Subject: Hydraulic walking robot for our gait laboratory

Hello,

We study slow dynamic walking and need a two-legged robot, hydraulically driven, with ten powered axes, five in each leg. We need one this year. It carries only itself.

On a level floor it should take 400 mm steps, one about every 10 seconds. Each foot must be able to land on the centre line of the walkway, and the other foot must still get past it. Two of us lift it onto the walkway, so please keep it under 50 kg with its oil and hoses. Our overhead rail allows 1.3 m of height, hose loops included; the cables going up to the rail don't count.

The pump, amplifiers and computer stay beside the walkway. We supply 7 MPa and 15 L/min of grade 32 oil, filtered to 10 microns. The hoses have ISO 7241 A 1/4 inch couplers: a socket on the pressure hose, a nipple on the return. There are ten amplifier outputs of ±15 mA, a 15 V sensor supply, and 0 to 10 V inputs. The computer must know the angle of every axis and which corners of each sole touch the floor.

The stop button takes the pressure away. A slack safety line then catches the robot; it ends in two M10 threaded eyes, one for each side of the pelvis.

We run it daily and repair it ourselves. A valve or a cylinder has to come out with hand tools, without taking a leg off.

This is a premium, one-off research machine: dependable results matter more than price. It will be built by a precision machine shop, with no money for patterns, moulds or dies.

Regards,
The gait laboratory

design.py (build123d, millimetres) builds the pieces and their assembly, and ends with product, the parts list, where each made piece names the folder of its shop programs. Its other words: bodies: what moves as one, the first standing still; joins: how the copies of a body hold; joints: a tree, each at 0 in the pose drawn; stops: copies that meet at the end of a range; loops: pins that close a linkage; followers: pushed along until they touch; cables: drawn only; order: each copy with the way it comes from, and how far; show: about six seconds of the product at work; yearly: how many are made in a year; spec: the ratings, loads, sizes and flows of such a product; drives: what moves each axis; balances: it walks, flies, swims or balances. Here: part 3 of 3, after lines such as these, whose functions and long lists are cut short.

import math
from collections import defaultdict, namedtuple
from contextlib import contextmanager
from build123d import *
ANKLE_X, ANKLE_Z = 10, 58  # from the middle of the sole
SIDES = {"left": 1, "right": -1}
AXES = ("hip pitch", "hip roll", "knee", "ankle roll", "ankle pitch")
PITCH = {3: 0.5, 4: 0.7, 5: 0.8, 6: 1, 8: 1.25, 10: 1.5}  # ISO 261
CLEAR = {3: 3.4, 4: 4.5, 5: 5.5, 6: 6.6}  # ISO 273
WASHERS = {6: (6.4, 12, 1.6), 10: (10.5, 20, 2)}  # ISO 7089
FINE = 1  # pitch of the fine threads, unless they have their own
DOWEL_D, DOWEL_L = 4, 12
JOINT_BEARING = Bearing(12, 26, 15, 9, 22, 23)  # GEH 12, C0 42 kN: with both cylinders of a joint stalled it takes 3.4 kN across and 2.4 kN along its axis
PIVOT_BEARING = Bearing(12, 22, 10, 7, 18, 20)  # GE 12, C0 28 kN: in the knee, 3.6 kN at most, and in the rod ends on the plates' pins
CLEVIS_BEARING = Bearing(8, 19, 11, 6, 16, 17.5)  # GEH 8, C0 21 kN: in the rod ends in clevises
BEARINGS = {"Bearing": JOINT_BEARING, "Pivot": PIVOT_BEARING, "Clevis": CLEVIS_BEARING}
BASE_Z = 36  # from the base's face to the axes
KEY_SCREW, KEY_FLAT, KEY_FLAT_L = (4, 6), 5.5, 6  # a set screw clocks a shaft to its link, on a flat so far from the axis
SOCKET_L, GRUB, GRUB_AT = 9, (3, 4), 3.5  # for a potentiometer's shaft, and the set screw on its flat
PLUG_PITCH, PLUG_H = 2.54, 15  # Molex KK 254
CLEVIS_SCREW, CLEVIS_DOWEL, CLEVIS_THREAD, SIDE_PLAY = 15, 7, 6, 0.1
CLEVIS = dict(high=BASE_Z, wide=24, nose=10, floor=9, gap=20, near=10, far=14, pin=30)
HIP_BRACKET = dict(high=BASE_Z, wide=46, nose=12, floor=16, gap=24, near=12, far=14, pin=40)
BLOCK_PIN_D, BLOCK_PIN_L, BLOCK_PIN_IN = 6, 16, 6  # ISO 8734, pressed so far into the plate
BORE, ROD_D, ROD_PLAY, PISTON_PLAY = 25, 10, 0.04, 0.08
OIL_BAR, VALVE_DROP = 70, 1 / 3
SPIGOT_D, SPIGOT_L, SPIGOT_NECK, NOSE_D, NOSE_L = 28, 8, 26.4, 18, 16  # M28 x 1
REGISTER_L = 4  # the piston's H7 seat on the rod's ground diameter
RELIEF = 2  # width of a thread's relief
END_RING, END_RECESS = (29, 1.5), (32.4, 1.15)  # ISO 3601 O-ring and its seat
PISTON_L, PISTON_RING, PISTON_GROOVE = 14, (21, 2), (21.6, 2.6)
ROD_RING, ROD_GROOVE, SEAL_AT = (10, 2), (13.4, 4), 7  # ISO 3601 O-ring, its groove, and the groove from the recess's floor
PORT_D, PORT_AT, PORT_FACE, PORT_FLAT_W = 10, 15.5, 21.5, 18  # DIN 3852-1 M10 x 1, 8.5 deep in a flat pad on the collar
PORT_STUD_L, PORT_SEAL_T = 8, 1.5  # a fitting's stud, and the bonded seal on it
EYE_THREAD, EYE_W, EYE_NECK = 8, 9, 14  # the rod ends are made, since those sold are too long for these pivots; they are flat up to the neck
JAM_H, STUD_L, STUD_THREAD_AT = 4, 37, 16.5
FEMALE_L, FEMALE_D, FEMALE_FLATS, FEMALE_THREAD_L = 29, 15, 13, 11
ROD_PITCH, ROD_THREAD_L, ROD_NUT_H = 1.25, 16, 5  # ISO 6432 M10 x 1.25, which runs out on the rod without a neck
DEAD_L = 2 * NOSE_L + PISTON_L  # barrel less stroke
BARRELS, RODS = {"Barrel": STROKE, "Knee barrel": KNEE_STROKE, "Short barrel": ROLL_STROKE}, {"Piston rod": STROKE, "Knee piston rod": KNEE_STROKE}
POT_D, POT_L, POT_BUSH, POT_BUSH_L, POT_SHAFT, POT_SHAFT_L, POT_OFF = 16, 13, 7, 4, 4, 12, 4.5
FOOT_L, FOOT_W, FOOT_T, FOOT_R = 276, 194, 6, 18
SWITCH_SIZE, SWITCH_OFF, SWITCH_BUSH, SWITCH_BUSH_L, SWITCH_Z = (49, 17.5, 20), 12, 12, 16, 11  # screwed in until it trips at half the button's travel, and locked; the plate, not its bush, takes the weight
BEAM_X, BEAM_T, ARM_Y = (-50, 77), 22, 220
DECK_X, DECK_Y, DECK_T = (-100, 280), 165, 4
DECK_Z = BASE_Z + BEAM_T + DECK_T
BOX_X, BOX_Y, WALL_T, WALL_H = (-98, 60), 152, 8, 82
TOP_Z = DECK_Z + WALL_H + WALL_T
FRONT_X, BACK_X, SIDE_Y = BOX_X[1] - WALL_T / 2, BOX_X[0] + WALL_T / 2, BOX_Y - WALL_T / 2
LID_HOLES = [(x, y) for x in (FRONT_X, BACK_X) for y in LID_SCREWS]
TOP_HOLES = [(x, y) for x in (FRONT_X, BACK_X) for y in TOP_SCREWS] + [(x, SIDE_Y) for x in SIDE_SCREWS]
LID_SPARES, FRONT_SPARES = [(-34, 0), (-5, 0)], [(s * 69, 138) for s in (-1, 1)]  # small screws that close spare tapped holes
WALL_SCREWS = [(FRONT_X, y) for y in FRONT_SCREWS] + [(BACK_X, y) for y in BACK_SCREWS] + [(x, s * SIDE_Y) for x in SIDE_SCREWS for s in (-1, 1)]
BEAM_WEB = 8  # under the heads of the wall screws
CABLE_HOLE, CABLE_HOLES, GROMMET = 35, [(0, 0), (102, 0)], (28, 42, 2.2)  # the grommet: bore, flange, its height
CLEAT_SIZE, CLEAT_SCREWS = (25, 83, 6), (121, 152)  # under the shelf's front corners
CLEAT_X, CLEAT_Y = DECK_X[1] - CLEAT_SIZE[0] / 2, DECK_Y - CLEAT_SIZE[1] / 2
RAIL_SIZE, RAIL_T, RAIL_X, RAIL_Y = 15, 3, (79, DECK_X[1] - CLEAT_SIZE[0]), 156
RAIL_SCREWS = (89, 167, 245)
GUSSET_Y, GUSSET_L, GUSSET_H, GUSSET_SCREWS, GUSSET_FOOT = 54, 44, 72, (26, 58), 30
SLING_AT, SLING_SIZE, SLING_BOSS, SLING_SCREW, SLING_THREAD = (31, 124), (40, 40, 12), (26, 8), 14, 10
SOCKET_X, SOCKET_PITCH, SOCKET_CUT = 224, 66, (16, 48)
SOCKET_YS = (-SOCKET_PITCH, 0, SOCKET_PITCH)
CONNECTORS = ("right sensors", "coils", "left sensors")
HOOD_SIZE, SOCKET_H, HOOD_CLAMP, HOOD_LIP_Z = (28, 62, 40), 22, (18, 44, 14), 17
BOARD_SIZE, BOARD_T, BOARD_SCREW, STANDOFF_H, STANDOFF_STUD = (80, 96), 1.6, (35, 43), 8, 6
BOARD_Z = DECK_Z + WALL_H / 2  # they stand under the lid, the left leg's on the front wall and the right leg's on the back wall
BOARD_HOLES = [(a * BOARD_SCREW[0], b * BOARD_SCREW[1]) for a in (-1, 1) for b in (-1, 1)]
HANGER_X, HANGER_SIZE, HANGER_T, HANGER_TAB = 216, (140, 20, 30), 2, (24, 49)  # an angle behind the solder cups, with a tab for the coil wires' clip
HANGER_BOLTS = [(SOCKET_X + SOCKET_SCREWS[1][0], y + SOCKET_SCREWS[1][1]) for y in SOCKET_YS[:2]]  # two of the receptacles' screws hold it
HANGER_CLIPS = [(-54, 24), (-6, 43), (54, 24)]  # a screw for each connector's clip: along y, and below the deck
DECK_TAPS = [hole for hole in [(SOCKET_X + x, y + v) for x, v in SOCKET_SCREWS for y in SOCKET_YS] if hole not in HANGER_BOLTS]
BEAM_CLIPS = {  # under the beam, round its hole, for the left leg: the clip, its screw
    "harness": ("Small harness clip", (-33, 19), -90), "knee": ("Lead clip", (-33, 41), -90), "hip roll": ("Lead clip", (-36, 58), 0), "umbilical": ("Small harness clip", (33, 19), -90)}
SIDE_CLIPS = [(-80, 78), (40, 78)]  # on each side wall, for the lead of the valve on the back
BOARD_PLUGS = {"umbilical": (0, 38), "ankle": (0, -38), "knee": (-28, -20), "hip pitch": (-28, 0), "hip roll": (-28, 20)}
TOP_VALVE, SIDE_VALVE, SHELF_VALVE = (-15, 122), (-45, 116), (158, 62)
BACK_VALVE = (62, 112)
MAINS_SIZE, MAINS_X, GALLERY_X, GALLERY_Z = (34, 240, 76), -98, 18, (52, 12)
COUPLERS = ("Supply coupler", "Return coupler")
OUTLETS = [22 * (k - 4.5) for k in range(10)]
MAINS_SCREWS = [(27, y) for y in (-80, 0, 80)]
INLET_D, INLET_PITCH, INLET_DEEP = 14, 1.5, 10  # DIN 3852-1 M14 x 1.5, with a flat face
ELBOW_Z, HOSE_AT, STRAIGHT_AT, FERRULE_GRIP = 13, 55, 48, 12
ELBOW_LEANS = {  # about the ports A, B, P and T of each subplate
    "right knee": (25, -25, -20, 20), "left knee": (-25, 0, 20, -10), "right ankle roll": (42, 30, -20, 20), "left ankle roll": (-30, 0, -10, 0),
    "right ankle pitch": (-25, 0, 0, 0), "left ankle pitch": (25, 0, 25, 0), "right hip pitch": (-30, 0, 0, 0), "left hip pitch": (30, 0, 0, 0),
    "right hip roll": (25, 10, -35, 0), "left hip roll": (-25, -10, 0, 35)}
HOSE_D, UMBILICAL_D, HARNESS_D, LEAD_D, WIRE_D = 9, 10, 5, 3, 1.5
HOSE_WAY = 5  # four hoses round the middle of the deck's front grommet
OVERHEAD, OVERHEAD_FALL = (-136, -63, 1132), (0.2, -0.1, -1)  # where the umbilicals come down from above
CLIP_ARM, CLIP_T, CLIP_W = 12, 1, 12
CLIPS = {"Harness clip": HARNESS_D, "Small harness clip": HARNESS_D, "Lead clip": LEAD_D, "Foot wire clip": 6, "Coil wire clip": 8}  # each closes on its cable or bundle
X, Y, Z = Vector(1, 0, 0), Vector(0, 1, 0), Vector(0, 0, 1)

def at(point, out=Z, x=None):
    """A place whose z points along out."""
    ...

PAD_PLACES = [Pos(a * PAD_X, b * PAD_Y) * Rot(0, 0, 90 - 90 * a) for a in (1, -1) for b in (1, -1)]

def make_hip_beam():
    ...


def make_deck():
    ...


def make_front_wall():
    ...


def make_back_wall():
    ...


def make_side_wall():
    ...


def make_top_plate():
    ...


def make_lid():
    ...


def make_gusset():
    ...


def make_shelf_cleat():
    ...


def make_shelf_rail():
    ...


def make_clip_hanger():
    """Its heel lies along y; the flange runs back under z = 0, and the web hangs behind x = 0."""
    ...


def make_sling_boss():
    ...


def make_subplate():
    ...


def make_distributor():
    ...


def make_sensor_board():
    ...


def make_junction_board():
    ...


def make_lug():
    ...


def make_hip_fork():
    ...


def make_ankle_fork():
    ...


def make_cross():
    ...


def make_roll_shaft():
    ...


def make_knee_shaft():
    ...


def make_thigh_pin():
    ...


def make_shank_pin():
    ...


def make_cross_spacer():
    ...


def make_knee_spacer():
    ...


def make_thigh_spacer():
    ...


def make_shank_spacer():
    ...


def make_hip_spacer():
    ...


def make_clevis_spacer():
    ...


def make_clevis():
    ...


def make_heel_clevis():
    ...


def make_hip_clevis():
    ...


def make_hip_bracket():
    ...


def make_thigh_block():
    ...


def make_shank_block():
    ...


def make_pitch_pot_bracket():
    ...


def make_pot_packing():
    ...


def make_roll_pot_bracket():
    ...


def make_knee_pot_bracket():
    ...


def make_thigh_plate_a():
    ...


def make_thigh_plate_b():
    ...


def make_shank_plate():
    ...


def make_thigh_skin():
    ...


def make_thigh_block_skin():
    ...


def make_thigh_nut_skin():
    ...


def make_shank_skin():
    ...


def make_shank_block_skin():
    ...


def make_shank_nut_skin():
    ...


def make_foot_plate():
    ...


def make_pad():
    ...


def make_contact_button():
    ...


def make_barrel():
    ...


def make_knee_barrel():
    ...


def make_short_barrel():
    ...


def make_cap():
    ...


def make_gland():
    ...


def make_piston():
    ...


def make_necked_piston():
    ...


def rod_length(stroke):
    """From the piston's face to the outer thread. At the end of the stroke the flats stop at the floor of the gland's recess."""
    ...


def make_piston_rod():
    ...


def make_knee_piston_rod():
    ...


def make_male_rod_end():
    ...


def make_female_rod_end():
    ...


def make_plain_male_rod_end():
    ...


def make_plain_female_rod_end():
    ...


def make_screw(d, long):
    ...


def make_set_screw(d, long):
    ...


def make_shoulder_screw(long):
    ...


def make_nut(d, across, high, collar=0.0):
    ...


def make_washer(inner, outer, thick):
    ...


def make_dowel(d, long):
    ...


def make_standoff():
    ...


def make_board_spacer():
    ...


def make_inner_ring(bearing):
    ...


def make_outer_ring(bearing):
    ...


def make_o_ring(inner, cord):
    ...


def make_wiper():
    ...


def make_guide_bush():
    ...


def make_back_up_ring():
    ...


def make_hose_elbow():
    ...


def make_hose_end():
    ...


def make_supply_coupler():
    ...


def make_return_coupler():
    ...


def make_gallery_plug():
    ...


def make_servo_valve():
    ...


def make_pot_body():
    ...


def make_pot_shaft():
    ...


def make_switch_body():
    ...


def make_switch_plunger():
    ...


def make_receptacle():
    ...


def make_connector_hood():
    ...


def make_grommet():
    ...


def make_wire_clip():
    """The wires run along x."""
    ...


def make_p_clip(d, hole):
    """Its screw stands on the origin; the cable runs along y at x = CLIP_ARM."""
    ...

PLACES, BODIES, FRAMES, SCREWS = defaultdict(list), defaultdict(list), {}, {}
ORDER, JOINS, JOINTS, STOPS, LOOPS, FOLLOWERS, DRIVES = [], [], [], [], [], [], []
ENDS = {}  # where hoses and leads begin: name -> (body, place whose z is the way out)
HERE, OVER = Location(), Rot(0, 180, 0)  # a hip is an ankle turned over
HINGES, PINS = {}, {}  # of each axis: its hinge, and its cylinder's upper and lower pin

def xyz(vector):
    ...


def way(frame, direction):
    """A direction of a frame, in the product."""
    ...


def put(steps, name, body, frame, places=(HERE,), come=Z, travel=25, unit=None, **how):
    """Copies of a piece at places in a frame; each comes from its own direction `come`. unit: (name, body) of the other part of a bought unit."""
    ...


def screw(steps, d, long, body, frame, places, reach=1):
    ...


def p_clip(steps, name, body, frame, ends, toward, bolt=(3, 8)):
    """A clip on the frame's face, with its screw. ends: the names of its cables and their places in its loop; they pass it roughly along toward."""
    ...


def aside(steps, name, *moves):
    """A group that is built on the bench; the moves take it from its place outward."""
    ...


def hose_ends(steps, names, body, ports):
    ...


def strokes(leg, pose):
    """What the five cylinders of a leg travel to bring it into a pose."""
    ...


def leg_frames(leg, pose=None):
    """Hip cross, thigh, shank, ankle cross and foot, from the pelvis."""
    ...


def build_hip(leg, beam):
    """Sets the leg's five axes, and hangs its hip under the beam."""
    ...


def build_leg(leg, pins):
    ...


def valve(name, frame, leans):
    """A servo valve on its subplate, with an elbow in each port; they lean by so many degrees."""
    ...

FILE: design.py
def sensor_board(steps, leg, x, inward):
    """On the inner face of a wall, with the pots' plugs uppermost."""
    board = PELVIS * at((x, 0, BOARD_Z), inward, -Z) * Pos(0, 0, STANDOFF_H)
    put(steps, "Standoff", "pelvis", board, [Pos(u, v, -STANDOFF_H) for u, v in BOARD_HOLES])
    put(steps, "Sensor board", "pelvis", board)
    screw(steps, 3, 6, "pelvis", board, [Pos(u, v, BOARD_T) for u, v in BOARD_HOLES])
    ENDS.update({f"{leg} board {plug}": ("pelvis", board * Pos(u, v, BOARD_T)) for plug, (u, v) in BOARD_PLUGS.items()})


def cable_grips():
    """Clips take each cable's pull before it reaches a plug or a solder cup: under the beam, and on the hanger under the receptacles."""
    for leg, s in SIDES.items():
        for end, (name, (x, y), turn) in BEAM_CLIPS.items():
            toward = X if end == "umbilical" else Vector(-x, -s * y, 0)
            p_clip(ORDER, name, "pelvis", PELVIS * at((x, s * y, BASE_Z), -Z, X.rotate(Axis.Z, s * turn)), {f"{leg} beam {end} clip": HERE}, way(PELVIS, toward))
    hanger = PELVIS * Pos(HANGER_X, 0, DECK_Z - DECK_T)
    rings = ((7, (CLIPS["Coil wire clip"] - WIRE_D) / 2), (3, WIRE_D))  # ten pairs of wires
    bundle = sorted([Rot(0, 0, 360 * k / pairs) * Pos(0, r) for pairs, r in rings for k in range(pairs)], key=lambda place: round(place.position.X, 3))
    with aside(ORDER, "clip hanger", way(PELVIS, -Z) * 30) as group:
        put(group, "Clip hanger", "pelvis", hanger)
        for connector, (y, below) in zip(CONNECTORS, HANGER_CLIPS):
            place = hanger * at((0, y, -below), X, -Y if connector == "right sensors" else Y)
            name, ends = ("Coil wire clip", {f"coil clip {k}": pair for k, pair in enumerate(bundle)}) if connector == "coils" else ("Small harness clip", {f"{connector} clip": HERE})
            p_clip(group, name, "pelvis", place, ends, way(PELVIS, Z))
            put(group, "Nut M3", "pelvis", place, [at((0, 0, -HANGER_T), -Z)], travel=8)
    put(ORDER, "Nut M3", "pelvis", PELVIS, [at((x, y, DECK_Z - DECK_T - HANGER_T), -Z) for x, y in HANGER_BOLTS], travel=8)

def build_pelvis():
    under = DECK_Z - DECK_T
    piece = lambda name, *places, **how: put(ORDER, name, "pelvis", PELVIS, places, **how)
    screws = lambda d, long, places, reach=1: screw(ORDER, d, long, "pelvis", PELVIS, places, reach)
    piece("Deck", Pos(0, 0, under))
    piece("Grommet", *[Pos(x, y, DECK_Z - DECK_T / 2) for x, y in CABLE_HOLES], in_place="opened")
    mains = PELVIS * Pos(MAINS_X, 0, under - MAINS_SIZE[2])
    with aside(ORDER, "distributor", way(PELVIS, -X) * 60) as group:
        put(group, "Distributor", "pelvis", mains)
        hose_ends(group, [f"{gallery} {k}" for gallery in "PT" for k in range(len(OUTLETS))], "pelvis", [mains * at((0, y, z), -X, Y) for z in GALLERY_Z for y in OUTLETS])
    screws(5, 16, [Pos(MAINS_X + x, y, DECK_Z) for x, y in MAINS_SCREWS])
    for leg, s in SIDES.items():
        with aside(ORDER, f"{leg} side wall", way(PELVIS, Z) * 100) as group:
            put(group, "Side wall", "pelvis", PELVIS, [at((0, s * SIDE_Y, DECK_Z), -Y, X)])
            boss = PELVIS * at((SLING_AT[0], s * BOX_Y, SLING_AT[1]), Y * s, X * -s)
            put(group, "Sling boss", "pelvis", boss)
            screw(group, 4, 16, "pelvis", boss, [at((a * SLING_SCREW, -SLING_SCREW, -WALL_T), -Z) for a in (-1, 1)])
            for k, (x, z) in enumerate(SIDE_CLIPS):
                p_clip(group, "Lead clip", "pelvis", PELVIS * at((x, s * BOX_Y, z), Y * s, -Z), {f"{leg} wall clip {k}": HERE}, way(PELVIS, X))
    with aside(ORDER, "front wall", way(PELVIS, Z) * 100) as group:
        put(group, "Front wall", "pelvis", PELVIS, [at((FRONT_X, 0, DECK_Z), X, Y)])
        put(group, "Gusset", "pelvis", PELVIS, [at((BOX_X[1], s * GUSSET_Y, DECK_Z), -Y, X) for s in (-1, 1)], come=X)
        screw(group, 4, 16, "pelvis", PELVIS, [at((BOX_X[1] - WALL_T, s * GUSSET_Y, DECK_Z + z), -X) for s in (-1, 1) for z in GUSSET_SCREWS])
        screw(group, 3, 6, "pelvis", PELVIS, [at((BOX_X[1], y, z), X) for y, z in FRONT_SPARES])
        sensor_board(group, "left", BOX_X[1] - WALL_T, -X)
    with aside(ORDER, "back wall", way(PELVIS, Z) * 100) as group:
        put(group, "Back wall", "pelvis", PELVIS, [at((BACK_X, 0, DECK_Z), X, Y)])
        sensor_board(group, "right", BOX_X[0] + WALL_T, X)
    screws(4, 20, [at((x, y, under - BEAM_WEB), -Z) for x, y in WALL_SCREWS if x > BEAM_X[0]], reach=100)
    screws(4, 12, [at((x, y, under), -Z) for x, y in WALL_SCREWS + [(BOX_X[1] + GUSSET_FOOT, s * GUSSET_Y) for s in (-1, 1)] if not BEAM_X[0] < x < BEAM_X[1]], reach=80)
    for name, z in zip(COUPLERS, GALLERY_Z):  # after the back wall's screws, which they stand under
        put(ORDER, name, "pelvis", mains, [at((GALLERY_X, MAINS_SIZE[1] / 2, z), Y, X)], travel=60)
        put(ORDER, "Gallery plug", "pelvis", mains, [at((GALLERY_X, -MAINS_SIZE[1] / 2, z), -Y, X)], travel=60)
    for s in SIDES.values():
        piece("Top plate", at((0, 0, TOP_Z - WALL_T / 2), Z * s, X), come=Z * s)
        screws(4, 16, [Pos(x, s * y, TOP_Z) for x, y in TOP_HOLES])
        piece("Shelf cleat", at((CLEAT_X, s * CLEAT_Y, under - CLEAT_SIZE[2] / 2), Z * s, X), come=Z * -s)
        screws(4, 12, [Pos(CLEAT_X, s * y, DECK_Z) for y in CLEAT_SCREWS])
    piece("Shelf rail", *[at((sum(RAIL_X) / 2, s * DECK_Y, under), -Z, X * s) for s in (-1, 1)])
    screws(4, 12, [Pos(x, s * RAIL_Y, DECK_Z) for x in RAIL_SCREWS for s in (-1, 1)])
    piece("Nut M4", *[at((x, s * RAIL_Y, under - RAIL_T), -Z) for x in RAIL_SCREWS for s in (-1, 1)])
    for name, y in zip(CONNECTORS, SOCKET_YS):
        socket = PELVIS * Pos(SOCKET_X, y, DECK_Z)
        cups = {f"{name} {k}": (0, 4.4 * (k - 4.5)) for k in range(10)} if name == "coils" else {name: (HANGER_X + CLIP_T + HARNESS_D / 2 - SOCKET_X, 0)}
        ENDS.update({cup: ("pelvis", socket * at((u, v, -DECK_T - 4), -Z, X)) for cup, (u, v) in cups.items()})
        ENDS[f"{name} hood"] = ("pelvis", socket * Pos(0, 0, SOCKET_H + HOOD_SIZE[2] + HOOD_CLAMP[2]))
        put(ORDER, "Receptacle", "pelvis", socket)
    screws(3, 6, [Pos(x, y, DECK_Z + 2) for x, y in DECK_TAPS])
    screws(3, 12, [Pos(x, y, DECK_Z + 2) for x, y in HANGER_BOLTS])
    piece("Connector hood", *[Pos(SOCKET_X, y, DECK_Z + SOCKET_H) for y in SOCKET_YS])
    cable_grips()
    for leg, s in SIDES.items():
        for axis, place in (("knee", at((TOP_VALVE[0], s * TOP_VALVE[1], TOP_Z), Z, X)), ("ankle roll", at((SIDE_VALVE[0], s * BOX_Y, SIDE_VALVE[1]), Y * s, X)),
                            ("ankle pitch", at((BOX_X[0], s * BACK_VALVE[0], BACK_VALVE[1]), -X, Y * s))):
            screw(ORDER, 5, 30, "pelvis", HERE, valve(f"{leg} {axis}", PELVIS * place, ELBOW_LEANS[f"{leg} {axis}"]))
        heads, nuts = [valve(f"{leg} {axis}", PELVIS * at((SHELF_VALVE[0], s * SHELF_VALVE[1], z), out, Y * s), ELBOW_LEANS[f"{leg} {axis}"])
                       for axis, z, out in (("hip pitch", DECK_Z, Z), ("hip roll", under, -Z))]
        screw(ORDER, 5, 55, "pelvis", HERE, heads)
        put(ORDER, "Lock nut M5", "pelvis", HERE, nuts, travel=70)


def close_box():
    """Last, when every lead has been plugged in."""
    with aside(ORDER, "lid", way(PELVIS, Z) * 25) as group:
        put(group, "Lid", "pelvis", PELVIS, [Pos(0, 0, TOP_Z - WALL_T / 2)])
        screw(group, 3, 6, "pelvis", PELVIS, [Pos(x, y, TOP_Z) for x, y in LID_SPARES])
    screw(ORDER, 4, 16, "pelvis", PELVIS, [Pos(x, y, TOP_Z) for x, y in LID_HOLES])


PELVIS = FRAMES["pelvis"] = Pos(ANKLE_X, 0, ANKLE_Z) * leg_frames("left")["left foot"].inverse()
BEAM, = put(ORDER, "Hip beam", "pelvis", PELVIS, [Pos(0, 0, BASE_Z)])
HIP_PINS = {leg: build_hip(leg, BEAM) for leg in SIDES}
build_pelvis()
for leg_name in SIDES:
    build_leg(leg_name, HIP_PINS[leg_name])
close_box()


# ---------------------------------------------------------------- two steps, seen from the pelvis

GAIT = [(-35, -8, 4, 8, 18), (-32, -9, 17, 9, 2), (-26, -10, 21, 10, -8), (-14, -9, 19, 9, -18), (3, -8, 8, 8, -24),  # the left leg lands, carries and pushes off,
        (-12, 8, 42, -6, -29), (-33, 10, 52, -8, -28), (-41, 6, 24, -5, 4)]  # lifts, swings round the other and reaches out


def gait(leg, phase):
    return strokes(leg, [angle * (SIDES[leg] if "roll" in axis else 1) for axis, angle in zip(AXES, GAIT[phase % len(GAIT)])])


SHOW = [{"move": gait("left", left) | gait("right", right), "seconds": 0.6} for left, right in [(2, 5)] + [(k, k + 4) for k in range(2, 10)]]
SHOW.append({"move": dict.fromkeys(SHOW[0]["move"], 0), "seconds": 0.6})


# ---------------------------------------------------------------- hoses and cables

GREY, RED, WHITE = "grey plastic", "red plastic", "white plastic"
HOSE, UMBILICAL, HARNESS = (HOSE_D, "black rubber"), (UMBILICAL_D, GREY), (HARNESS_D, GREY)
COIL_LEAD, POT_LEAD, RED_WIRE, WHITE_WIRE = (WIRE_D, RED, WHITE), (WIRE_D, GREY, GREY, GREY), (WIRE_D, RED), (WIRE_D, WHITE)
ENDS.update({f"way {k}": ("pelvis", PELVIS * at((CABLE_HOLES[1][0] + a * HOSE_WAY, b * HOSE_WAY, DECK_Z - DECK_T / 2), -Z)) for k, (a, b) in enumerate(((1, -1), (-1, -1), (-1, 1), (1, 1)))})
ENDS.update({f"{name} overhead": ("pelvis", at(Vector(OVERHEAD) + Y * UMBILICAL_D * k, OVERHEAD_FALL)) for k, name in enumerate(CONNECTORS)})


def cable(kind, start, end, **links):
    """From one of the ENDS to another, by points of the pelvis and of its leg's links, and through clips."""
    leg = "left" if "left" in start + end else "right"
    fixed = lambda name, sign=1, z=0: (ENDS[name][0], (ENDS[name][1] * Pos(0, 0, z)).position, way(ENDS[name][1], Z * sign), way(ENDS[name][1], X))
    plug = lambda name, sign: [fixed(name, sign, z) for z in ((0, PLUG_H) if "board" in name or "junction" in name else (0,))][::sign]
    through = lambda name: [fixed(name, 1, z) for z in ((-CLIP_W / 2, CLIP_W / 2) if "clip" in name else (0,))]
    route = plug(start, 1)
    for link, points in links.items():
        body = link if link == "pelvis" else f"{leg} {link}"
        for point in points:
            route += through(point) if isinstance(point, str) else [(body, (FRAMES[body] * Pos(point)).position, None, None)]
    route += plug(end, -1)
    heading = lambda a, b: (b[1] - a[1]) / (b[1] - a[1]).length ** 2
    ways = [along or (heading(route[k - 1], route[k]) + heading(route[k], route[k + 1])).normalized() for k, (_, _, along, _) in enumerate(route)]
    (d, *finishes), sides = kind, [route[0][3]]
    turns = [360 * k / len(finishes) for k in range(len(finishes))]
    for before, after, (*_, held) in zip(ways, ways[1:], route[1:]):  # the cores of a lead run side by side, and lie as a clip holds them
        middle = (before + after).normalized()
        side = sides[-1] - middle * 2 * sides[-1].dot(middle)
        sides.append(max([held.rotate(Axis((0, 0, 0), after), turn) for turn in turns], key=side.dot) if held else side)
    apart = d / 2 / math.sin(math.pi / len(finishes)) if finishes[1:] else 0
    core = lambda turn: [[body, xyz(point + side.rotate(Axis((0, 0, 0), along), turn) * apart), xyz(along)] for (body, point, *_), along, side in zip(route, ways, sides)]
    return [{"d": d, "finish": finish, "through": core(turn)} for turn, finish in zip(turns, finishes)]


CABLES = [
    # From the distributor to the valves, and back
    *cable(HOSE, "P 0", "right ankle roll P", pelvis=[(-195, -109, 78), (-180, -147, 192), (-131, -263, 180)]),
    *cable(HOSE, "T 0", "right ankle roll T", pelvis=[(-193, -135, 15), (-184, -211, 30), (-110, -260, 62)]),
    *cable(HOSE, "P 1", "right knee P", pelvis=[(-213, -72, 91), (-228, -87, 194), (-151, -78, 255)]),
    *cable(HOSE, "T 1", "right knee T", pelvis=[(-207, -121, 97), (-181, -139, 141), (-117, -191, 261)]),
    *cable(HOSE, "P 2", "right ankle pitch P", pelvis=[(-204, -52, 77), (-206, -58, 124)]),
    *cable(HOSE, "T 2", "right ankle pitch T", pelvis=[(-210, -42, -14), (-270, -49, 35), (-218, -62, 84)]),
    *cable(HOSE, "T 3", "right hip pitch T", pelvis=[(-217, -30, 80), (-111, -39, 206), (56, -72, 196)]),
    *cable(HOSE, "P 3", "right hip pitch P", pelvis=[(-204, -41, 134), (-90, -42, 224), (76, -33, 179), (178, -51, 180)]),
    *cable(HOSE, "P 8", "left knee P", pelvis=[(-206, 69, 47), (-92, 165, 265), (-17, 158, 269)]),
    *cable(HOSE, "T 8", "left knee T", pelvis=[(-219, 82, 79), (-185, 110, 197), (-101, 90, 277)]),
    *cable(HOSE, "P 9", "left ankle roll P", pelvis=[(-201, 185, 48), (-148, 250, 57)]),
    *cable(HOSE, "T 9", "left ankle roll T", pelvis=[(-223, 138, 115), (-213, 184, 186), (-142, 304, 261), (-46, 310, 166)]),
    *cable(HOSE, "T 7", "left ankle pitch T", pelvis=[(-226, 57, 47), (-240, 60, 86), (-217, 62, 134)]),
    *cable(HOSE, "P 7", "left ankle pitch P", pelvis=[(-206, 76, 10), (-287, 133, 12), (-250, 108, 105)]),
    *cable(HOSE, "P 6", "left hip pitch P", pelvis=[(-210, 30, 113), (-89, 37, 200), (39, 50, 206)]),
    *cable(HOSE, "T 6", "left hip pitch T", pelvis=[(-228, 34, 108), (-95, 49, 198), (47, 63, 199), (85, 62, 194)]),
    *cable(HOSE, "P 4", "right hip roll P", pelvis=[(-181, -9, 17), (-186, -8, -24), (-74, -13, -64)]),
    *cable(HOSE, "T 4", "right hip roll T", pelvis=[(-194, -29, -66), (-93, -21, -125), (74, -13, -129)]),
    *cable(HOSE, "T 5", "left hip roll T", pelvis=[(-200, 20, -24), (-190, 10, -92), (-55, 28, -69)]),
    *cable(HOSE, "P 5", "left hip roll P", pelvis=[(-197, 10, -25), (-92, 11, -92), (135, 22, -106)]),
    # From the valves to the cylinders; the ankles' hoses still hang slack with the pistons on their stops
    *cable(HOSE, "right ankle roll B", "right ankle roll cap", pelvis=[(-106, -308, 146), (-88, -372, 36)], thigh=[(-57, -211, 209), (-70, -152, 63)]),
    *cable(HOSE, "right ankle roll A", "right ankle roll gland", pelvis=[(65, -310, 35)], thigh=[(-41, -128, 158)], shank=[(-58, -91, 303)]),
    *cable(HOSE, "right knee A", "right knee gland", pelvis=[(9, -182, 271), (-70, -234, 253), (-138, -248, 74)], thigh=[(-64, -94, 203)]),
    *cable(HOSE, "right knee B", "right knee cap", pelvis=[(-98, -210, 240), (-125, -239, 202), (-134, -241, 118), (-104, -199, 15)]),
    *cable(HOSE, "right hip roll A", "right hip roll gland", pelvis=[(172, -191, -66), (171, -258, -62), (104, -298, 24), (8, -264, 33)]),
    *cable(HOSE, "right hip roll B", "right hip roll cap", pelvis=[(173, -70, -68), (187, -181, -50), (47, -261, -9), (-4, -245, -19)]),
    *cable(HOSE, "right hip pitch B", "right hip pitch cap", pelvis=[(117, -12, 190), (68, -8, 138), "way 1", (128, 2, -1), (199, -30, -161)], thigh=[(96, 49, 217)]),
    *cable(HOSE, "left hip pitch B", "left hip pitch gland", pelvis=[(115, 10, 190), (66, 12, 136), "way 2"], thigh=[(-6, -88, 214), (-2, -136, 169), (72, -157, 204)]),
    *cable(HOSE, "right hip pitch A", "right hip pitch gland", pelvis=[(185, -83, 175), (160, -51, 181), "way 0", (134, -11, 2), (112, 7, -89)]),
    *cable(HOSE, "left hip pitch A", "left hip pitch cap", pelvis=[(191, 70, 171), (150, 24, 156), "way 3", (202, 18, -82), (204, -52, -93), (130, -55, -69)]),
    *cable(HOSE, "left hip roll A", "left hip roll cap", thigh=[(157, 67, 149), (126, 202, 222), (71, 201, 245), (-1, 153, 259)]),
    *cable(HOSE, "left hip roll B", "left hip roll gland", pelvis=[(179, 75, -82), (196, 174, -93)], thigh=[(105, 131, 256), (21, 172, 345)]),
    *cable(HOSE, "left ankle roll A", "left ankle roll gland", pelvis=[(129, 308, -28)], thigh=[(105, 176, 163), (54, 118, 43)], shank=[(37, 88, 281)]),
    *cable(HOSE, "left ankle roll B", "left ankle roll cap", pelvis=[(-77, 325, 41)], thigh=[(-55, 227, 213), (-22, 187, 4)], shank=[(-1, 156, 269)]),
    *cable(HOSE, "left knee B", "left knee cap", pelvis=[(-77, 144, 291), (-199, 202, 305), (-209, 196, 158), (-149, 141, 8)]),
    *cable(HOSE, "left knee A", "left knee gland", pelvis=[(-11, 215, 298), (-67, 239, 255), (-113, 203, 155), (-100, 169, -20)]),
    *cable(HOSE, "left ankle pitch A", "left ankle pitch gland", pelvis=[(-269, 120, 72), (-162, 54, -143)], shank=[(-248, -22, 281), (-185, 14, 137)]),
    *cable(HOSE, "left ankle pitch B", "left ankle pitch cap", pelvis=[(-231, 22, 84), (-185, 80, -148)], thigh=[(-159, 3, 154), (-181, 84, 51)]),
    *cable(HOSE, "right ankle pitch A", "right ankle pitch gland", pelvis=[(-329, -64, 31)], thigh=[(-102, -61, 136), (-74, -82, 73)]),
    *cable(HOSE, "right ankle pitch B", "right ankle pitch cap", pelvis=[(-369, -2, 13), (-247, -17, -77)], thigh=[(-122, 6, 95)]),
    # Up to the cabinet
    *cable(UMBILICAL, "right sensors hood", "right sensors overhead", pelvis=[(150, -31, 212), (19, -7, 174), (-115, -23, 193)]),
    *cable(UMBILICAL, "coils hood", "coils overhead", pelvis=[(126, 6, 198), (19, 6, 181), (-162, -30, 228)]),
    *cable(UMBILICAL, "left sensors hood", "left sensors overhead", pelvis=[(166, 25, 198), (28, 20, 175), (-182, -30, 250)]),
    # Valve coils, gathered in one clip under the middle receptacle
    *cable(COIL_LEAD, "right knee coil", "coils 0", pelvis=[(64, -138, 179), (91, -175, 66), (184, -122, -45), (223, -33, -30), "coil clip 0"]),
    *cable(COIL_LEAD, "right ankle roll coil", "coils 1", pelvis=[(37, -198, 99), (102, -184, 37), (199, -130, -53), (220, -24, -36), "coil clip 1"]),
    *cable(COIL_LEAD, "right hip pitch coil", "coils 2", pelvis=[(151, -147, 97), (151, -175, 31), (200, -116, -43), (236, -21, -31), "coil clip 2"]),
    *cable(COIL_LEAD, "right hip roll coil", "coils 3", pelvis=[(167, -127, -28), (181, -117, -56), (217, -18, -58), "coil clip 3"]),
    *cable(COIL_LEAD, "right ankle pitch coil", "coils 4", pelvis=[(-150, -135, 98), (-115, -154, 71), "right wall clip 0", "right wall clip 1", (104, -174, 57), (173, -140, -41), (199, -35, -41), "coil clip 4"]),
    *cable(COIL_LEAD, "left knee coil", "coils 9", pelvis=[(65, 140, 178), (91, 169, 66), (181, 117, -41), (222, 39, -26), "coil clip 9"]),
    *cable(COIL_LEAD, "left ankle roll coil", "coils 8", pelvis=[(37, 199, 99), (104, 183, 37), (201, 135, -54), (219, 37, -32), "coil clip 8"]),
    *cable(COIL_LEAD, "left hip pitch coil", "coils 7", pelvis=[(153, 148, 97), (159, 173, 34), (203, 120, -42), (236, 28, -29), "coil clip 7"]),
    *cable(COIL_LEAD, "left hip roll coil", "coils 6", pelvis=[(165, 126, -26), (182, 111, -60), (222, 36, -60), "coil clip 6"]),
    *cable(COIL_LEAD, "left ankle pitch coil", "coils 5", pelvis=[(-150, 135, 98), (-115, 154, 71), "left wall clip 0", "left wall clip 1", (105, 181, 55), (173, 151, -46), (209, 38, -49), "coil clip 5"]),
    # Harnesses, of nine cores up the leg and twelve to the connector inside the box
    # Between two clips each cable that crosses a joint has a service loop, some 20 mm longer than the joint's farthest reach asks for
    *cable(HARNESS, "right junction harness", "right board ankle", shank=[(13, -11, 92), (38, 19, 146), (31, 46, 185), "right shank clip", (-39, 72, 348)], thigh=["right thigh clip", "right thigh harness clip", (-16, 38, 251)], pelvis=[(-106, -65, -56), (-58, -6, -13), (-61, -7, 7), (-54, -7, 26), "right beam harness clip", (-12, -6, 39), (-6, -2, 69), (-25, -6, 88)]),
    *cable(HARNESS, "right board umbilical", "right sensors", pelvis=[(-8, 6, 87), (-2, 2, 73), (9, -4, 40), "right beam umbilical clip", (83, -23, 12), (125, -32, -30), (190, -50, -38), "right sensors clip"]),
    *cable(HARNESS, "left junction harness", "left board ankle", shank=[(14, 13, 92), (38, -19, 146), (31, -46, 185), "left shank clip", (-30, -78, 335)], thigh=["left thigh clip", "left thigh harness clip", (-20, -39, 257)], pelvis=[(-80, 71, -60), (-57, 19, -10), (-61, 13, 8), (-56, 8, 24), "left beam harness clip", (-11, 5, 39), (-4, 3, 59), (-10, 9, 82), (-9, 25, 96)]),
    *cable(HARNESS, "left board umbilical", "left sensors", pelvis=[(8, -29, 99), (3, 3, 71), (7, 7, 44), "left beam umbilical clip", (83, 23, 12), (124, 33, -30), (191, 50, -36), "left sensors clip"]),
    # Potentiometers
    *cable(POT_LEAD, "right hip pitch pot", "right board hip pitch", pelvis=[(2, -13, 29), (-6, -11, 68), (-38, -5, 116)]),
    *cable(POT_LEAD, "right hip roll pot", "right board hip roll", thigh=[(-58, 3, 339)], pelvis=[(-60, -95, 1), (-32, -83, -8), (-23, -81, 18), "right beam hip roll clip", (-16, -17, 30), (-7, -8, 65), (-31, 2, 114)]),
    *cable(POT_LEAD, "right knee pot", "right board knee", thigh=[(16, -94, 14), "right outer lead clip", "right inner lead clip", (26, 54, 81), "right thigh knee clip", (27, 50, 271)], pelvis=[(-65, -72, -47), (-59, -34, -11), "right beam knee clip", (-10, -21, 30), (-1, -6, 43), (-3, -8, 67), (-27, -13, 108)]),
    *cable(POT_LEAD, "right ankle roll pot", "right junction ankle roll", shank=[(66, -5, 35), (41, -7, 64)]),
    *cable(POT_LEAD, "right ankle pitch pot", "right junction ankle pitch", foot=[(39, 98, 2)], shank=[(55, 61, 16), "right foot clip", (35, 23, 73), (44, 11, 82), (24, -13, 78)]),
    *cable(POT_LEAD, "left hip pitch pot", "left board hip pitch", pelvis=[(3, 12, 53), (2, 11, 64), (5, 7, 95)]),
    *cable(POT_LEAD, "left hip roll pot", "left board hip roll", thigh=[(-59, -3, 340)], pelvis=[(-56, 84, -5), (-40, 87, 29), "left beam hip roll clip", (-16, 17, 31), (-4, 9, 63), (1, 3, 115)]),
    *cable(POT_LEAD, "left knee pot", "left board knee", thigh=[(16, 94, 14), "left outer lead clip", "left inner lead clip", (26, -54, 81), "left thigh knee clip", (19, -54, 264)], pelvis=[(-54, 56, -57), (-58, 36, 0), "left beam knee clip", (-5, 16, 30), (-1, 6, 68), (5, 11, 107)]),
    *cable(POT_LEAD, "left ankle roll pot", "left junction ankle roll", shank=[(63, 7, 39), (46, 8, 53)]),
    *cable(POT_LEAD, "left ankle pitch pot", "left junction ankle pitch", foot=[(27, -101, 12)], shank=[(51, -57, 13), "left foot clip", (36, -18, 89), (40, -5, 107), (17, 10, 101)]),
    # Sole switches
    *cable(RED_WIRE, "right contact 1 red", "right junction contact 1 red", foot=[(103, 42, 15), "right toe clip 0", (53, 18, -20)], shank=[(73, 61, 18), "right foot clip 0", (41, 21, 84), (38, -4, 100)]),
    *cable(WHITE_WIRE, "right contact 1 white", "right junction contact 1 white", foot=[(117, 38, 10), "right toe clip 1", (70, 37, -31)], shank=[(92, 43, 18), "right foot clip 7", (47, 9, 85), (33, -4, 90)]),
    *cable(RED_WIRE, "right contact 2 red", "right junction contact 2 red", foot=[(109, -40, 22), "right toe clip 2", (52, 41, -30)], shank=[(73, 50, 13), "right foot clip 6", (46, 9, 87), (18, -4, 80)]),
    *cable(WHITE_WIRE, "right contact 2 white", "right junction contact 2 white", foot=[(118, -49, 14), "right toe clip 3", (57, 48, -24)], shank=[(69, 23, 17), "right foot clip 5", (36, 22, 88), (33, -2, 91)]),
    *cable(RED_WIRE, "right contact 3 red", "right junction contact 3 red", foot=[(-97, 60, 9), "right heel clip 0", (-22, 58, -21), (20, 60, -27)], shank=[(51, 57, 17), "right foot clip 1", (48, 22, 84), (34, 0, 84)]),
    *cable(WHITE_WIRE, "right contact 3 white", "right junction contact 3 white", foot=[(-113, 61, 15), "right heel clip 1", (-18, 57, -34), (35, 65, -23)], shank=[(51, 55, 13), "right foot clip 2", (37, 24, 78), (37, -3, 80)]),
    *cable(RED_WIRE, "right contact 4 red", "right junction contact 4 red", foot=[(-120, -38, 27), "right heel clip 2", (-10, 69, -20), (29, 66, -23)], shank=[(44, 53, 9), "right foot clip 3", (35, 24, 76), (37, -2, 79)]),
    *cable(WHITE_WIRE, "right contact 4 white", "right junction contact 4 white", foot=[(-131, -35, 13), "right heel clip 3", (-8, 65, -32), (19, 69, -32)], shank=[(43, 39, 7), "right foot clip 4", (30, 21, 73), (43, -2, 72)]),
    *cable(RED_WIRE, "left contact 1 red", "left junction contact 1 red", foot=[(103, 42, 15), "left toe clip 0", (46, -23, -26)], shank=[(57, -54, 9), "left foot clip 4", (40, -16, 82), (31, 11, 83)]),
    *cable(WHITE_WIRE, "left contact 1 white", "left junction contact 1 white", foot=[(116, 39, 9), "left toe clip 1", (49, -23, -28)], shank=[(62, -51, 10), "left foot clip 5", (40, -6, 84), (26, 2, 77)]),
    *cable(RED_WIRE, "left contact 2 red", "left junction contact 2 red", foot=[(103, -41, 13), "left toe clip 2", (63, -39, -30)], shank=[(68, -40, 12), "left foot clip 6", (40, -8, 97), (26, 1, 91)]),
    *cable(WHITE_WIRE, "left contact 2 white", "left junction contact 2 white", foot=[(117, -33, 4), "left toe clip 3", (40, -50, -24)], shank=[(28, -31, 22), "left foot clip 7", (38, -15, 76), (32, 3, 81)]),
    *cable(RED_WIRE, "left contact 3 red", "left junction contact 3 red", foot=[(-112, 27, 34), "left heel clip 0", (-24, -49, -25), (16, -65, -13)], shank=[(49, -55, 18), "left foot clip 3", (42, -26, 77), (32, -3, 84)]),
    *cable(WHITE_WIRE, "left contact 3 white", "left junction contact 3 white", foot=[(-126, 19, 13), "left heel clip 1", (-22, -50, -27), (21, -64, -17)], shank=[(47, -52, 15), "left foot clip 2", (43, -25, 82), (40, -1, 90)]),
    *cable(RED_WIRE, "left contact 4 red", "left junction contact 4 red", foot=[(-98, -60, 12), "left heel clip 2", (-26, -49, -31), (28, -64, -23)], shank=[(37, -48, 12), "left foot clip 1", (45, -18, 80), (35, 4, 85)]),
    *cable(WHITE_WIRE, "left contact 4 white", "left junction contact 4 white", foot=[(-107, -56, 12), "left heel clip 3", (-15, -57, -31), (24, -65, -18)], shank=[(43, -49, 9), "left foot clip 0", (44, -22, 88), (34, 3, 88)]),
]


if __name__ == "__main__":
    def copies(name, piece):
        return [place * piece for place in PLACES[name]]

    assembly = Compound(children=[
        *copies("Hip beam", make_hip_beam()),  # Hip beam
        *copies("Deck", make_deck()),  # Deck
        *copies("Front wall", make_front_wall()),  # Front wall
        *copies("Back wall", make_back_wall()),  # Back wall
        *copies("Side wall", make_side_wall()),  # Side wall
        *copies("Top plate", make_top_plate()),  # Top plate
        *copies("Lid", make_lid()),  # Lid
        *copies("Gusset", make_gusset()),  # Gusset
        *copies("Shelf rail", make_shelf_rail()),  # Shelf rail
        *copies("Shelf cleat", make_shelf_cleat()),  # Shelf cleat
        *copies("Clip hanger", make_clip_hanger()),  # Clip hanger
        *copies("Sling boss", make_sling_boss()),  # Sling boss
        *copies("Subplate", make_subplate()),  # Subplate
        *copies("Distributor", make_distributor()),  # Distributor
        *copies("Sensor board", make_sensor_board()),  # Sensor board
        *copies("Junction board", make_junction_board()),  # Junction board
        *copies("Lug", make_lug()),  # Lug
        *copies("Hip fork", make_hip_fork()),  # Hip fork
        *copies("Ankle fork", make_ankle_fork()),  # Ankle fork
        *copies("Cross", make_cross()),  # Cross
        *copies("Roll shaft", make_roll_shaft()),  # Roll shaft
        *copies("Knee shaft", make_knee_shaft()),  # Knee shaft
        *copies("Thigh pin", make_thigh_pin()),  # Thigh pin
        *copies("Shank pin", make_shank_pin()),  # Shank pin
        *copies("Cross spacer", make_cross_spacer()),  # Cross spacer
        *copies("Knee spacer", make_knee_spacer()),  # Knee spacer
        *copies("Thigh spacer", make_thigh_spacer()),  # Thigh spacer
        *copies("Shank spacer", make_shank_spacer()),  # Shank spacer
        *copies("Hip spacer", make_hip_spacer()),  # Hip spacer
        *copies("Clevis spacer", make_clevis_spacer()),  # Clevis spacer
        *copies("Clevis", make_clevis()),  # Clevis
        *copies("Heel clevis", make_heel_clevis()),  # Heel clevis
        *copies("Hip clevis", make_hip_clevis()),  # Hip clevis
        *copies("Hip bracket", make_hip_bracket()),  # Hip bracket
        *copies("Thigh block", make_thigh_block()),  # Thigh block
        *copies("Shank block", make_shank_block()),  # Shank block
        *copies("Pitch pot bracket", make_pitch_pot_bracket()),  # Pitch pot bracket
        *copies("Pot packing", make_pot_packing()),  # Pot packing
        *copies("Roll pot bracket", make_roll_pot_bracket()),  # Roll pot bracket
        *copies("Knee pot bracket", make_knee_pot_bracket()),  # Knee pot bracket
        *copies("Thigh plate A", make_thigh_plate_a()),  # Thigh plate A
        *copies("Thigh plate B", make_thigh_plate_b()),  # Thigh plate B
        *copies("Shank plate", make_shank_plate()),  # Shank plate
        *copies("Thigh skin", make_thigh_skin()),  # Thigh skin
        *copies("Thigh block skin", make_thigh_block_skin()),  # Thigh block skin
        *copies("Thigh nut skin", make_thigh_nut_skin()),  # Thigh nut skin
        *copies("Shank skin", make_shank_skin()),  # Shank skin
        *copies("Shank block skin", make_shank_block_skin()),  # Shank block skin
        *copies("Shank nut skin", make_shank_nut_skin()),  # Shank nut skin
        *copies("Foot plate", make_foot_plate()),  # Foot plate
        *copies("Pad", make_pad()),  # Pad
        *copies("Contact button", make_contact_button()),  # Contact button
        *copies("Barrel", make_barrel()),  # Barrel
        *copies("Knee barrel", make_knee_barrel()),  # Knee barrel
        *copies("Short barrel", make_short_barrel()),  # Short barrel
        *copies("Cap", make_cap()),  # Cap
        *copies("Gland", make_gland()),  # Gland
        *copies("Piston", make_piston()),  # Piston
        *copies("Necked piston", make_necked_piston()),  # Necked piston
        *copies("Piston rod", make_piston_rod()),  # Piston rod
        *copies("Knee piston rod", make_knee_piston_rod()),  # Knee piston rod
        *copies("Male rod end", make_male_rod_end()),  # Male rod end
        *copies("Female rod end", make_female_rod_end()),  # Female rod end
        *copies("Plain male rod end", make_plain_male_rod_end()),  # Plain male rod end
        *copies("Plain female rod end", make_plain_female_rod_end()),  # Plain female rod end
        *copies("Servo valve", make_servo_valve()),  # Servo valve
        *copies("Hose elbow", make_hose_elbow()),  # Hose elbow
        *copies("Hose end", make_hose_end()),  # Hose end
        *copies("Supply coupler", make_supply_coupler()),  # Supply coupler
        *copies("Return coupler", make_return_coupler()),  # Return coupler
        *copies("Gallery plug", make_gallery_plug()),  # Gallery plug
        *copies("Piston seal", make_o_ring(*PISTON_RING)),  # Piston seal
        *copies("End ring", make_o_ring(*END_RING)),  # End ring
        *copies("Rod seal", make_o_ring(*ROD_RING)),  # Rod seal
        *copies("Back-up ring", make_back_up_ring()),  # Back-up ring
        *copies("Wiper", make_wiper()),  # Wiper
        *copies("Guide bush", make_guide_bush()),  # Guide bush
        *copies("Bearing inner ring", make_inner_ring(JOINT_BEARING)),  # Bearing inner ring
        *copies("Bearing outer ring", make_outer_ring(JOINT_BEARING)),  # Bearing outer ring
        *copies("Pivot inner ring", make_inner_ring(PIVOT_BEARING)),  # Pivot inner ring
        *copies("Pivot outer ring", make_outer_ring(PIVOT_BEARING)),  # Pivot outer ring
        *copies("Clevis inner ring", make_inner_ring(CLEVIS_BEARING)),  # Clevis inner ring
        *copies("Clevis outer ring", make_outer_ring(CLEVIS_BEARING)),  # Clevis outer ring
        *copies("Potentiometer", make_pot_body()),  # Potentiometer
        *copies("Potentiometer shaft", make_pot_shaft()),  # Potentiometer shaft
        *copies("Potentiometer nut", make_nut(POT_BUSH, 10, 2)),  # Potentiometer nut
        *copies("Sole switch", make_switch_body()),  # Sole switch
        *copies("Sole switch plunger", make_switch_plunger()),  # Sole switch plunger
        *copies("Receptacle", make_receptacle()),  # Receptacle
        *copies("Connector hood", make_connector_hood()),  # Connector hood
        *copies("Grommet", make_grommet()),  # Grommet
        *copies("Wire clip", make_wire_clip()),  # Wire clip
        *copies("Harness clip", make_p_clip(HARNESS_D, WASHERS[6][0])),  # Harness clip
        *copies("Lead clip", make_p_clip(LEAD_D, CLEAR[3])),  # Lead clip
        *copies("Small harness clip", make_p_clip(HARNESS_D, CLEAR[3])),  # Small harness clip
        *copies("Foot wire clip", make_p_clip(CLIPS["Foot wire clip"], CLEAR[3])),  # Foot wire clip
        *copies("Coil wire clip", make_p_clip(CLIPS["Coil wire clip"], CLEAR[3])),  # Coil wire clip
        *copies("Standoff", make_standoff()),  # Standoff
        *copies("Board spacer", make_board_spacer()),  # Board spacer
        *copies("Dowel", make_dowel(DOWEL_D, DOWEL_L)),  # Dowel
        *copies("Block dowel", make_dowel(BLOCK_PIN_D, BLOCK_PIN_L)),  # Block dowel
        *copies("Set screw", make_set_screw(*GRUB)),  # Set screw
        *copies("Shaft set screw", make_set_screw(*KEY_SCREW)),  # Shaft set screw
        *copies("Shoulder screw", make_shoulder_screw(CLEVIS["pin"])),  # Shoulder screw
        *copies("Long shoulder screw", make_shoulder_screw(HIP_BRACKET["pin"])),  # Long shoulder screw
        *copies("Nut M3", make_nut(3, 5.5, 2.4)),  # Nut M3
        *copies("Nut M4", make_nut(4, 7, 3.2)),  # Nut M4
        *copies("Lock nut M5", make_nut(5, 8, 4.7, 1.5)),  # Lock nut M5
        *copies("Lock nut M6", make_nut(6, 10, 5.2, 1.8)),  # Lock nut M6
        *copies("Jam nut", make_nut(8, 13, JAM_H)),  # Jam nut
        *copies("Rod nut", make_nut(ROD_D, 16, ROD_NUT_H)),  # Rod nut
        *copies("Shaft nut", make_nut(10, 16, 8.4, 3)),  # Shaft nut
        *copies("Switch nut", make_nut(12, 18, 6)),  # Switch nut
        *copies("Washer M6", make_washer(*WASHERS[6])),  # Washer M6
        *copies("Washer M10", make_washer(*WASHERS[10])),  # Washer M10
        *copies("Screw M3x6", make_screw(3, 6)),  # Screw M3x6
        *copies("Screw M3x8", make_screw(3, 8)),  # Screw M3x8
        *copies("Screw M3x10", make_screw(3, 10)),  # Screw M3x10
        *copies("Screw M3x12", make_screw(3, 12)),  # Screw M3x12
        *copies("Screw M3x20", make_screw(3, 20)),  # Screw M3x20
        *copies("Screw M4x8", make_screw(4, 8)),  # Screw M4x8
        *copies("Screw M4x12", make_screw(4, 12)),  # Screw M4x12
        *copies("Screw M4x16", make_screw(4, 16)),  # Screw M4x16
        *copies("Screw M4x20", make_screw(4, 20)),  # Screw M4x20
        *copies("Screw M5x16", make_screw(5, 16)),  # Screw M5x16
        *copies("Screw M5x30", make_screw(5, 30)),  # Screw M5x30
        *copies("Screw M5x55", make_screw(5, 55)),  # Screw M5x55
        *copies("Screw M6x20", make_screw(6, 20)),  # Screw M6x20
        *copies("Screw M6x70", make_screw(6, 70)),  # Screw M6x70
        *copies("Screw M6x80", make_screw(6, 80)),  # Screw M6x80
    ])


def made(name, material, finish, *threads):
    return {name: {"folder": name.lower().replace(" ", "_"), "material": material, "finish": finish, **({"threads": list(threads)} if threads else {})}}


def bought(what, material, finish, grams, *threads, **more):
    return {"bought": what, "material": material, "finish": finish, "grams": grams, **({"threads": list(threads)} if threads else {}), **more}

def thread(male, d, pitch, start, end, x=0, y=0):
    return {"male": male, "d": d, "pitch": pitch, "from": [x, y, start], "to": [x, y, end]}


def barrel_threads(stroke):
    long = stroke + DEAD_L
    return thread(False, SPIGOT_D, FINE, END_RECESS[1], SPIGOT_L), thread(False, SPIGOT_D, FINE, long - END_RECESS[1], long - SPIGOT_L)


def rod_threads(stroke):
    long = rod_length(stroke)
    return thread(True, EYE_THREAD, PITCH[EYE_THREAD], -REGISTER_L - RELIEF, 1 - PISTON_L), thread(True, ROD_D, ROD_PITCH, long, long + ROD_THREAD_L)


ALLOY, HARD_ALLOY, SHEET_ALLOY = "aluminium 6061-T6", "aluminium 7075-T6", "aluminium 5052-H32"
SHAFT_STEEL, FREE_STEEL = "alloy steel 42CrMo4", "free-cutting steel 11SMnPb30"
SPIGOT = thread(True, SPIGOT_D, FINE, -RELIEF, -SPIGOT_L)
PORT_STUD, INLET_STUD = thread(True, PORT_D, FINE, 0, PORT_SEAL_T - PORT_STUD_L), thread(True, INLET_D, INLET_PITCH, 0, -INLET_DEEP)
SHOULDER_STUD = thread(True, CLEVIS_THREAD, PITCH[CLEVIS_THREAD], -2.6, -11)
EYE_STUD, EYE_SOCKET = thread(True, EYE_THREAD, PITCH[EYE_THREAD], STUD_THREAD_AT, STUD_L), thread(False, ROD_D, ROD_PITCH, FEMALE_L, FEMALE_L - FEMALE_THREAD_L)
POT, SWITCH = "servo potentiometer, conductive plastic, 5 kOhm, 340 degrees, 16 mm, bush M7 x 0.75, locating lug, flatted spindle", "basic switch with panel plunger M12 x 1, spring return, gold contacts, 0.1 A 30 V"
CONNECTOR = "multipole connector, 24 ways, keyed, receptacle and latching hood"

PIECES = {}
for piece_name in ("Hip beam", "Front wall", "Back wall", "Side wall", "Top plate", "Lid", "Gusset", "Shelf cleat", "Sling boss", "Subplate", "Distributor"):
    PIECES |= made(piece_name, ALLOY, "aluminium")
for piece_name in ("Thigh plate A", "Thigh plate B", "Shank plate", "Hip fork", "Ankle fork", "Lug", "Clevis", "Heel clevis", "Hip clevis", "Hip bracket", "Thigh block", "Shank block"):
    PIECES |= made(piece_name, HARD_ALLOY, "aluminium")
for piece_name in ("Deck", "Clip hanger", "Pot packing"):
    PIECES |= made(piece_name, SHEET_ALLOY, "aluminium")
for piece_name in ("Pitch pot bracket", "Roll pot bracket", "Knee pot bracket"):
    PIECES |= made(piece_name, "stainless spring steel 301", "stainless steel")
for piece_name in ("Cross", "Roll shaft", "Knee shaft", "Thigh pin", "Shank pin"):
    PIECES |= made(piece_name, SHAFT_STEEL, "steel")
for piece_name in ("Cross spacer", "Knee spacer", "Thigh spacer", "Shank spacer", "Hip spacer", "Clevis spacer", "Pad", "Contact button"):
    PIECES |= made(piece_name, FREE_STEEL, "zinc steel")
for piece_name in ("Thigh skin", "Thigh block skin", "Thigh nut skin", "Shank skin", "Shank block skin", "Shank nut skin"):
    PIECES |= made(piece_name, "phenolic laminate", "black plastic")
for piece_name, piece_stroke in BARRELS.items():
    PIECES |= made(piece_name, "structural steel S355", "#6f7a55 paint", *barrel_threads(piece_stroke))
for piece_name, piece_stroke in RODS.items():
    PIECES |= made(piece_name, "steel C45", "chrome", *rod_threads(piece_stroke))
for piece_name in ("Piston", "Necked piston"):
    PIECES |= made(piece_name, "phosphor bronze", "bronze", thread(False, EYE_THREAD, PITCH[EYE_THREAD], PISTON_L / 2 - REGISTER_L, -PISTON_L / 2))
for piece_name, piece_thread in (("Male rod end", EYE_STUD), ("Female rod end", EYE_SOCKET), ("Plain male rod end", EYE_STUD), ("Plain female rod end", EYE_SOCKET)):
    PIECES |= made(piece_name, SHAFT_STEEL, "steel", piece_thread)
PIECES |= made("Cap", HARD_ALLOY, "aluminium", SPIGOT) | made("Gland", HARD_ALLOY, "aluminium", SPIGOT)
PIECES |= made("Foot plate", ALLOY, "aluminium", *[thread(False, SWITCH_BUSH, FINE, FOOT_T / 2, -FOOT_T / 2, *tuple(place.position)[:2]) for place in PAD_PLACES])
PIECES |= made("Shelf rail", "aluminium 6063-T6", "aluminium") | made("Sensor board", "FR4", "green plastic") | made("Junction board", "FR4", "black plastic")
PIECES |= {name: {"bought": f"ISO4762 M{d}x{long}", "finish": "zinc steel"} for name, (d, long) in SCREWS.items()}  # class 12.9
PIECES |= {f"Washer M{d}": {"bought": f"ISO7089 M{d}"} for d in WASHERS} | {f"Lock nut M{d}": {"bought": f"ISO10511 M{d}"} for d in (5, 6)}
for (piece_name, sizes), series, ring_grams in zip(BEARINGS.items(), ("GEH 12", "GE 12", "GEH 8"), ((19, 15), (7, 9), (9, 6))):
    what = f"spherical plain bearing {series}, {sizes.bore} x {sizes.d} x {sizes.wide}, ISO 12240-1, steel on PTFE"
    PIECES |= {f"{piece_name} inner ring": bought(what, "hardened steel, 60 HRC", "chrome", ring_grams[0]), f"{piece_name} outer ring": bought(what, "steel", "steel", ring_grams[1])}
PIECES |= {
    "Nut M3": {"bought": "ISO4032 M3"},
    "Nut M4": {"bought": "ISO4032 M4"},
    "Jam nut": {"bought": "ISO4035 M8"},
    "Rod nut": {"bought": "ISO4035 M10x1.25"},
    "Shaft nut": {"bought": "ISO10511 M10x1"},
    "Switch nut": {"bought": "ISO4035 M12x1"},
    "Set screw": {"bought": "ISO4026 M3x4"},
    "Shaft set screw": {"bought": "ISO4026 M4x6"},
    "Dowel": {"bought": "ISO2338 4x12"},
    "Block dowel": bought("hardened dowel pin 6 m6 x 16, steel, ISO 8734", "hardened steel, 60 HRC", "ground steel", 3.55),
    "Piston seal": {"bought": "ORING 21x2", "material": "rubber NBR"},
    "End ring": {"bought": "ORING 29x1.5", "material": "rubber NBR"},
    "Shoulder screw": bought("shoulder screw 8 x 30, M6, ISO 7379, 12.9, with locking patch", "steel", "zinc steel", 19, SHOULDER_STUD),
    "Long shoulder screw": bought("shoulder screw 8 x 40, M6, ISO 7379, 12.9, with locking patch", "steel", "zinc steel", 23, SHOULDER_STUD),
    "Rod seal": {"bought": "ORING 10x2", "material": "rubber NBR"},
    "Back-up ring": bought("back-up ring 10 x 13.4 x 1.4, PTFE, scarf cut, ISO 3601-4", "PTFE", "white plastic", 0.2),
    "Wiper": bought("rod wiper 10 x 16 x 4, NBR in a steel case", "rubber NBR", "black rubber", 0.5),
    "Guide bush": bought("wrapped composite bush 10 x 12 x 15", "steel", "steel", 4),
    "Hose elbow": bought("hydraulic elbow, adjustable, M10 x 1 with bonded seal, with swivel hose end DN 5, 21 MPa", "steel", "zinc steel", 48, PORT_STUD),
    "Hose end": bought("hydraulic hose end DN 5, straight, swivel, M10 x 1 with bonded seal, 21 MPa", "steel", "zinc steel", 32, PORT_STUD),
    "Supply coupler": bought("hydraulic quick coupler nipple, ISO 7241 A 1/4, M14 x 1.5 with bonded seal", "steel", "zinc steel", 30, INLET_STUD),
    "Return coupler": bought("hydraulic quick coupler socket, ISO 7241 A 1/4, M14 x 1.5 with bonded seal", "steel", "zinc steel", 120, INLET_STUD),
    "Gallery plug": bought("screw plug DIN 908 M14 x 1.5 with bonded seal", "steel", "zinc steel", 17, INLET_STUD),
    "Servo valve": bought("two-stage servo valve, ISO 10372 size 02, 6 L/min at 7 MPa, coil 15 mA, with face O-rings", "steel", "#555c5c paint", 370),
    "Potentiometer": bought(POT, "aluminium", "aluminium", 10, thread(True, POT_BUSH, 0.75, 0, POT_BUSH_L)),
    "Potentiometer shaft": bought(POT, "stainless steel", "steel", 2),
    "Potentiometer nut": bought("panel nut M7 x 0.75", "steel", "zinc steel", 1, thread(False, POT_BUSH, 0.75, 0, 2)),
    "Sole switch": bought(SWITCH, "bakelite", "black plastic", 32, thread(True, SWITCH_BUSH, FINE, 0, -SWITCH_BUSH_L)),
    "Sole switch plunger": bought(SWITCH, "steel", "steel", 3),
    "Receptacle": bought(CONNECTOR, "PBT-GF30", "black plastic", 60),
    "Connector hood": bought(CONNECTOR, "PBT-GF30", "black plastic", 60),
    "Board spacer": bought("aluminium round spacer M3 x 5, plain, outside 6", "aluminium", "aluminium", 0.3),
    "Standoff": bought("hexagon standoff M3 x 8, male-female, stud 6", "brass", "brass", 1.5, thread(True, 3, PITCH[3], 0, -STANDOFF_STUD), thread(False, 3, PITCH[3], STANDOFF_H, STANDOFF_H - 6)),
    "Grommet": bought("rubber grommet for a 35 mm hole, 35 x 28, 4 mm panel", "rubber NBR", "black rubber", 6),
    "Wire clip": bought("self-adhesive clip for a 5 mm bundle", "PA6", "white plastic", 1),
    "Harness clip": bought("P-clip for 5 mm cable, M6", "PA6", "white plastic", 1),
    "Small harness clip": bought("P-clip for 5 mm cable, M3", "PA6", "grey plastic", 0.8),
    "Lead clip": bought("P-clip for 3 mm cable, M3", "PA6", "grey plastic", 0.6),
    "Foot wire clip": bought("P-clip for 6 mm cable, M3", "PA6", "grey plastic", 0.8),
    "Coil wire clip": bought("P-clip for 8 mm cable, M3", "PA6", "dark grey plastic", 1),
}
FLOWS = [{"of": "hydraulic oil", "bar": OIL_BAR, "in": xyz((PLACES[coupler][0] * Pos(0, 0, 25)).position), "out": xyz((ENDS[f"{gallery} 0"][1] * Pos(0, 0, -FERRULE_GRIP - 2)).position), "bore": 4}
         for coupler, gallery in zip(COUPLERS, "PT")]

product = {
    "name": "Hydraulic biped walking robot",
    "yearly": 1,
    "pieces": PIECES,
    "bodies": dict(BODIES),
    "joins": JOINS,  # every screw, cap and gland without a lock nut also has thread-locking compound
    "joints": [*HINGES.values(), *JOINTS],
    "stops": STOPS,
    "loops": LOOPS,
    "followers": FOLLOWERS,  # each switch's own spring keeps its plunger on the button
    "drives": DRIVES,
    "balances": True,
    # Pump, amplifiers and computer stand in the laboratory; their lines end at two couplers and three connectors
    # Oil, 7 MPa, 15 L/min, from a pump with relief valve and 10 um filter: the nipple, pressure gallery, a hose to each valve; a hose from each valve, return gallery, the socket.
    # Each cylinder: ports A and B of its valve, by two hoses. The servo loop holds its joint; there are no brakes or lock valves.
    # Valve coils, +-15 mA each: ten current amplifiers, the middle umbilical and connector, a two-core lead to each valve.
    # +15 V, 100 mA a leg, fused in the cabinet: the outer umbilicals and connectors, a harness to each sensor board, which makes 10 V, 20 mA for its five potentiometers and four pull-ups.
    # Potentiometers, 0 to 10 V: hip and knee by their own leads, ankles by junction board and harness, to the board's buffers and on to the converter.
    # Sole switches, 2 mA each: a red and a white wire to the junction board, by the harness to the board's pull-ups and on to the computer's inputs.
    # The stop button on the cabinet cuts the amplifiers, shuts the supply valve and dumps the accumulator. The legs then sink as the valves leak,
    # on to the laboratory's slack line, whose eyes screw into the sling bosses whenever the robot is under pressure
    "cables": CABLES,
    "order": ORDER,
    "show": SHOW,
    "spec": {"grams": 43000, "volts": 15, "flows": FLOWS, "loads": [{"in": f"{name}-1", "bar": OIL_BAR} for name in (*BARRELS, "Distributor", "Subplate")]},
}
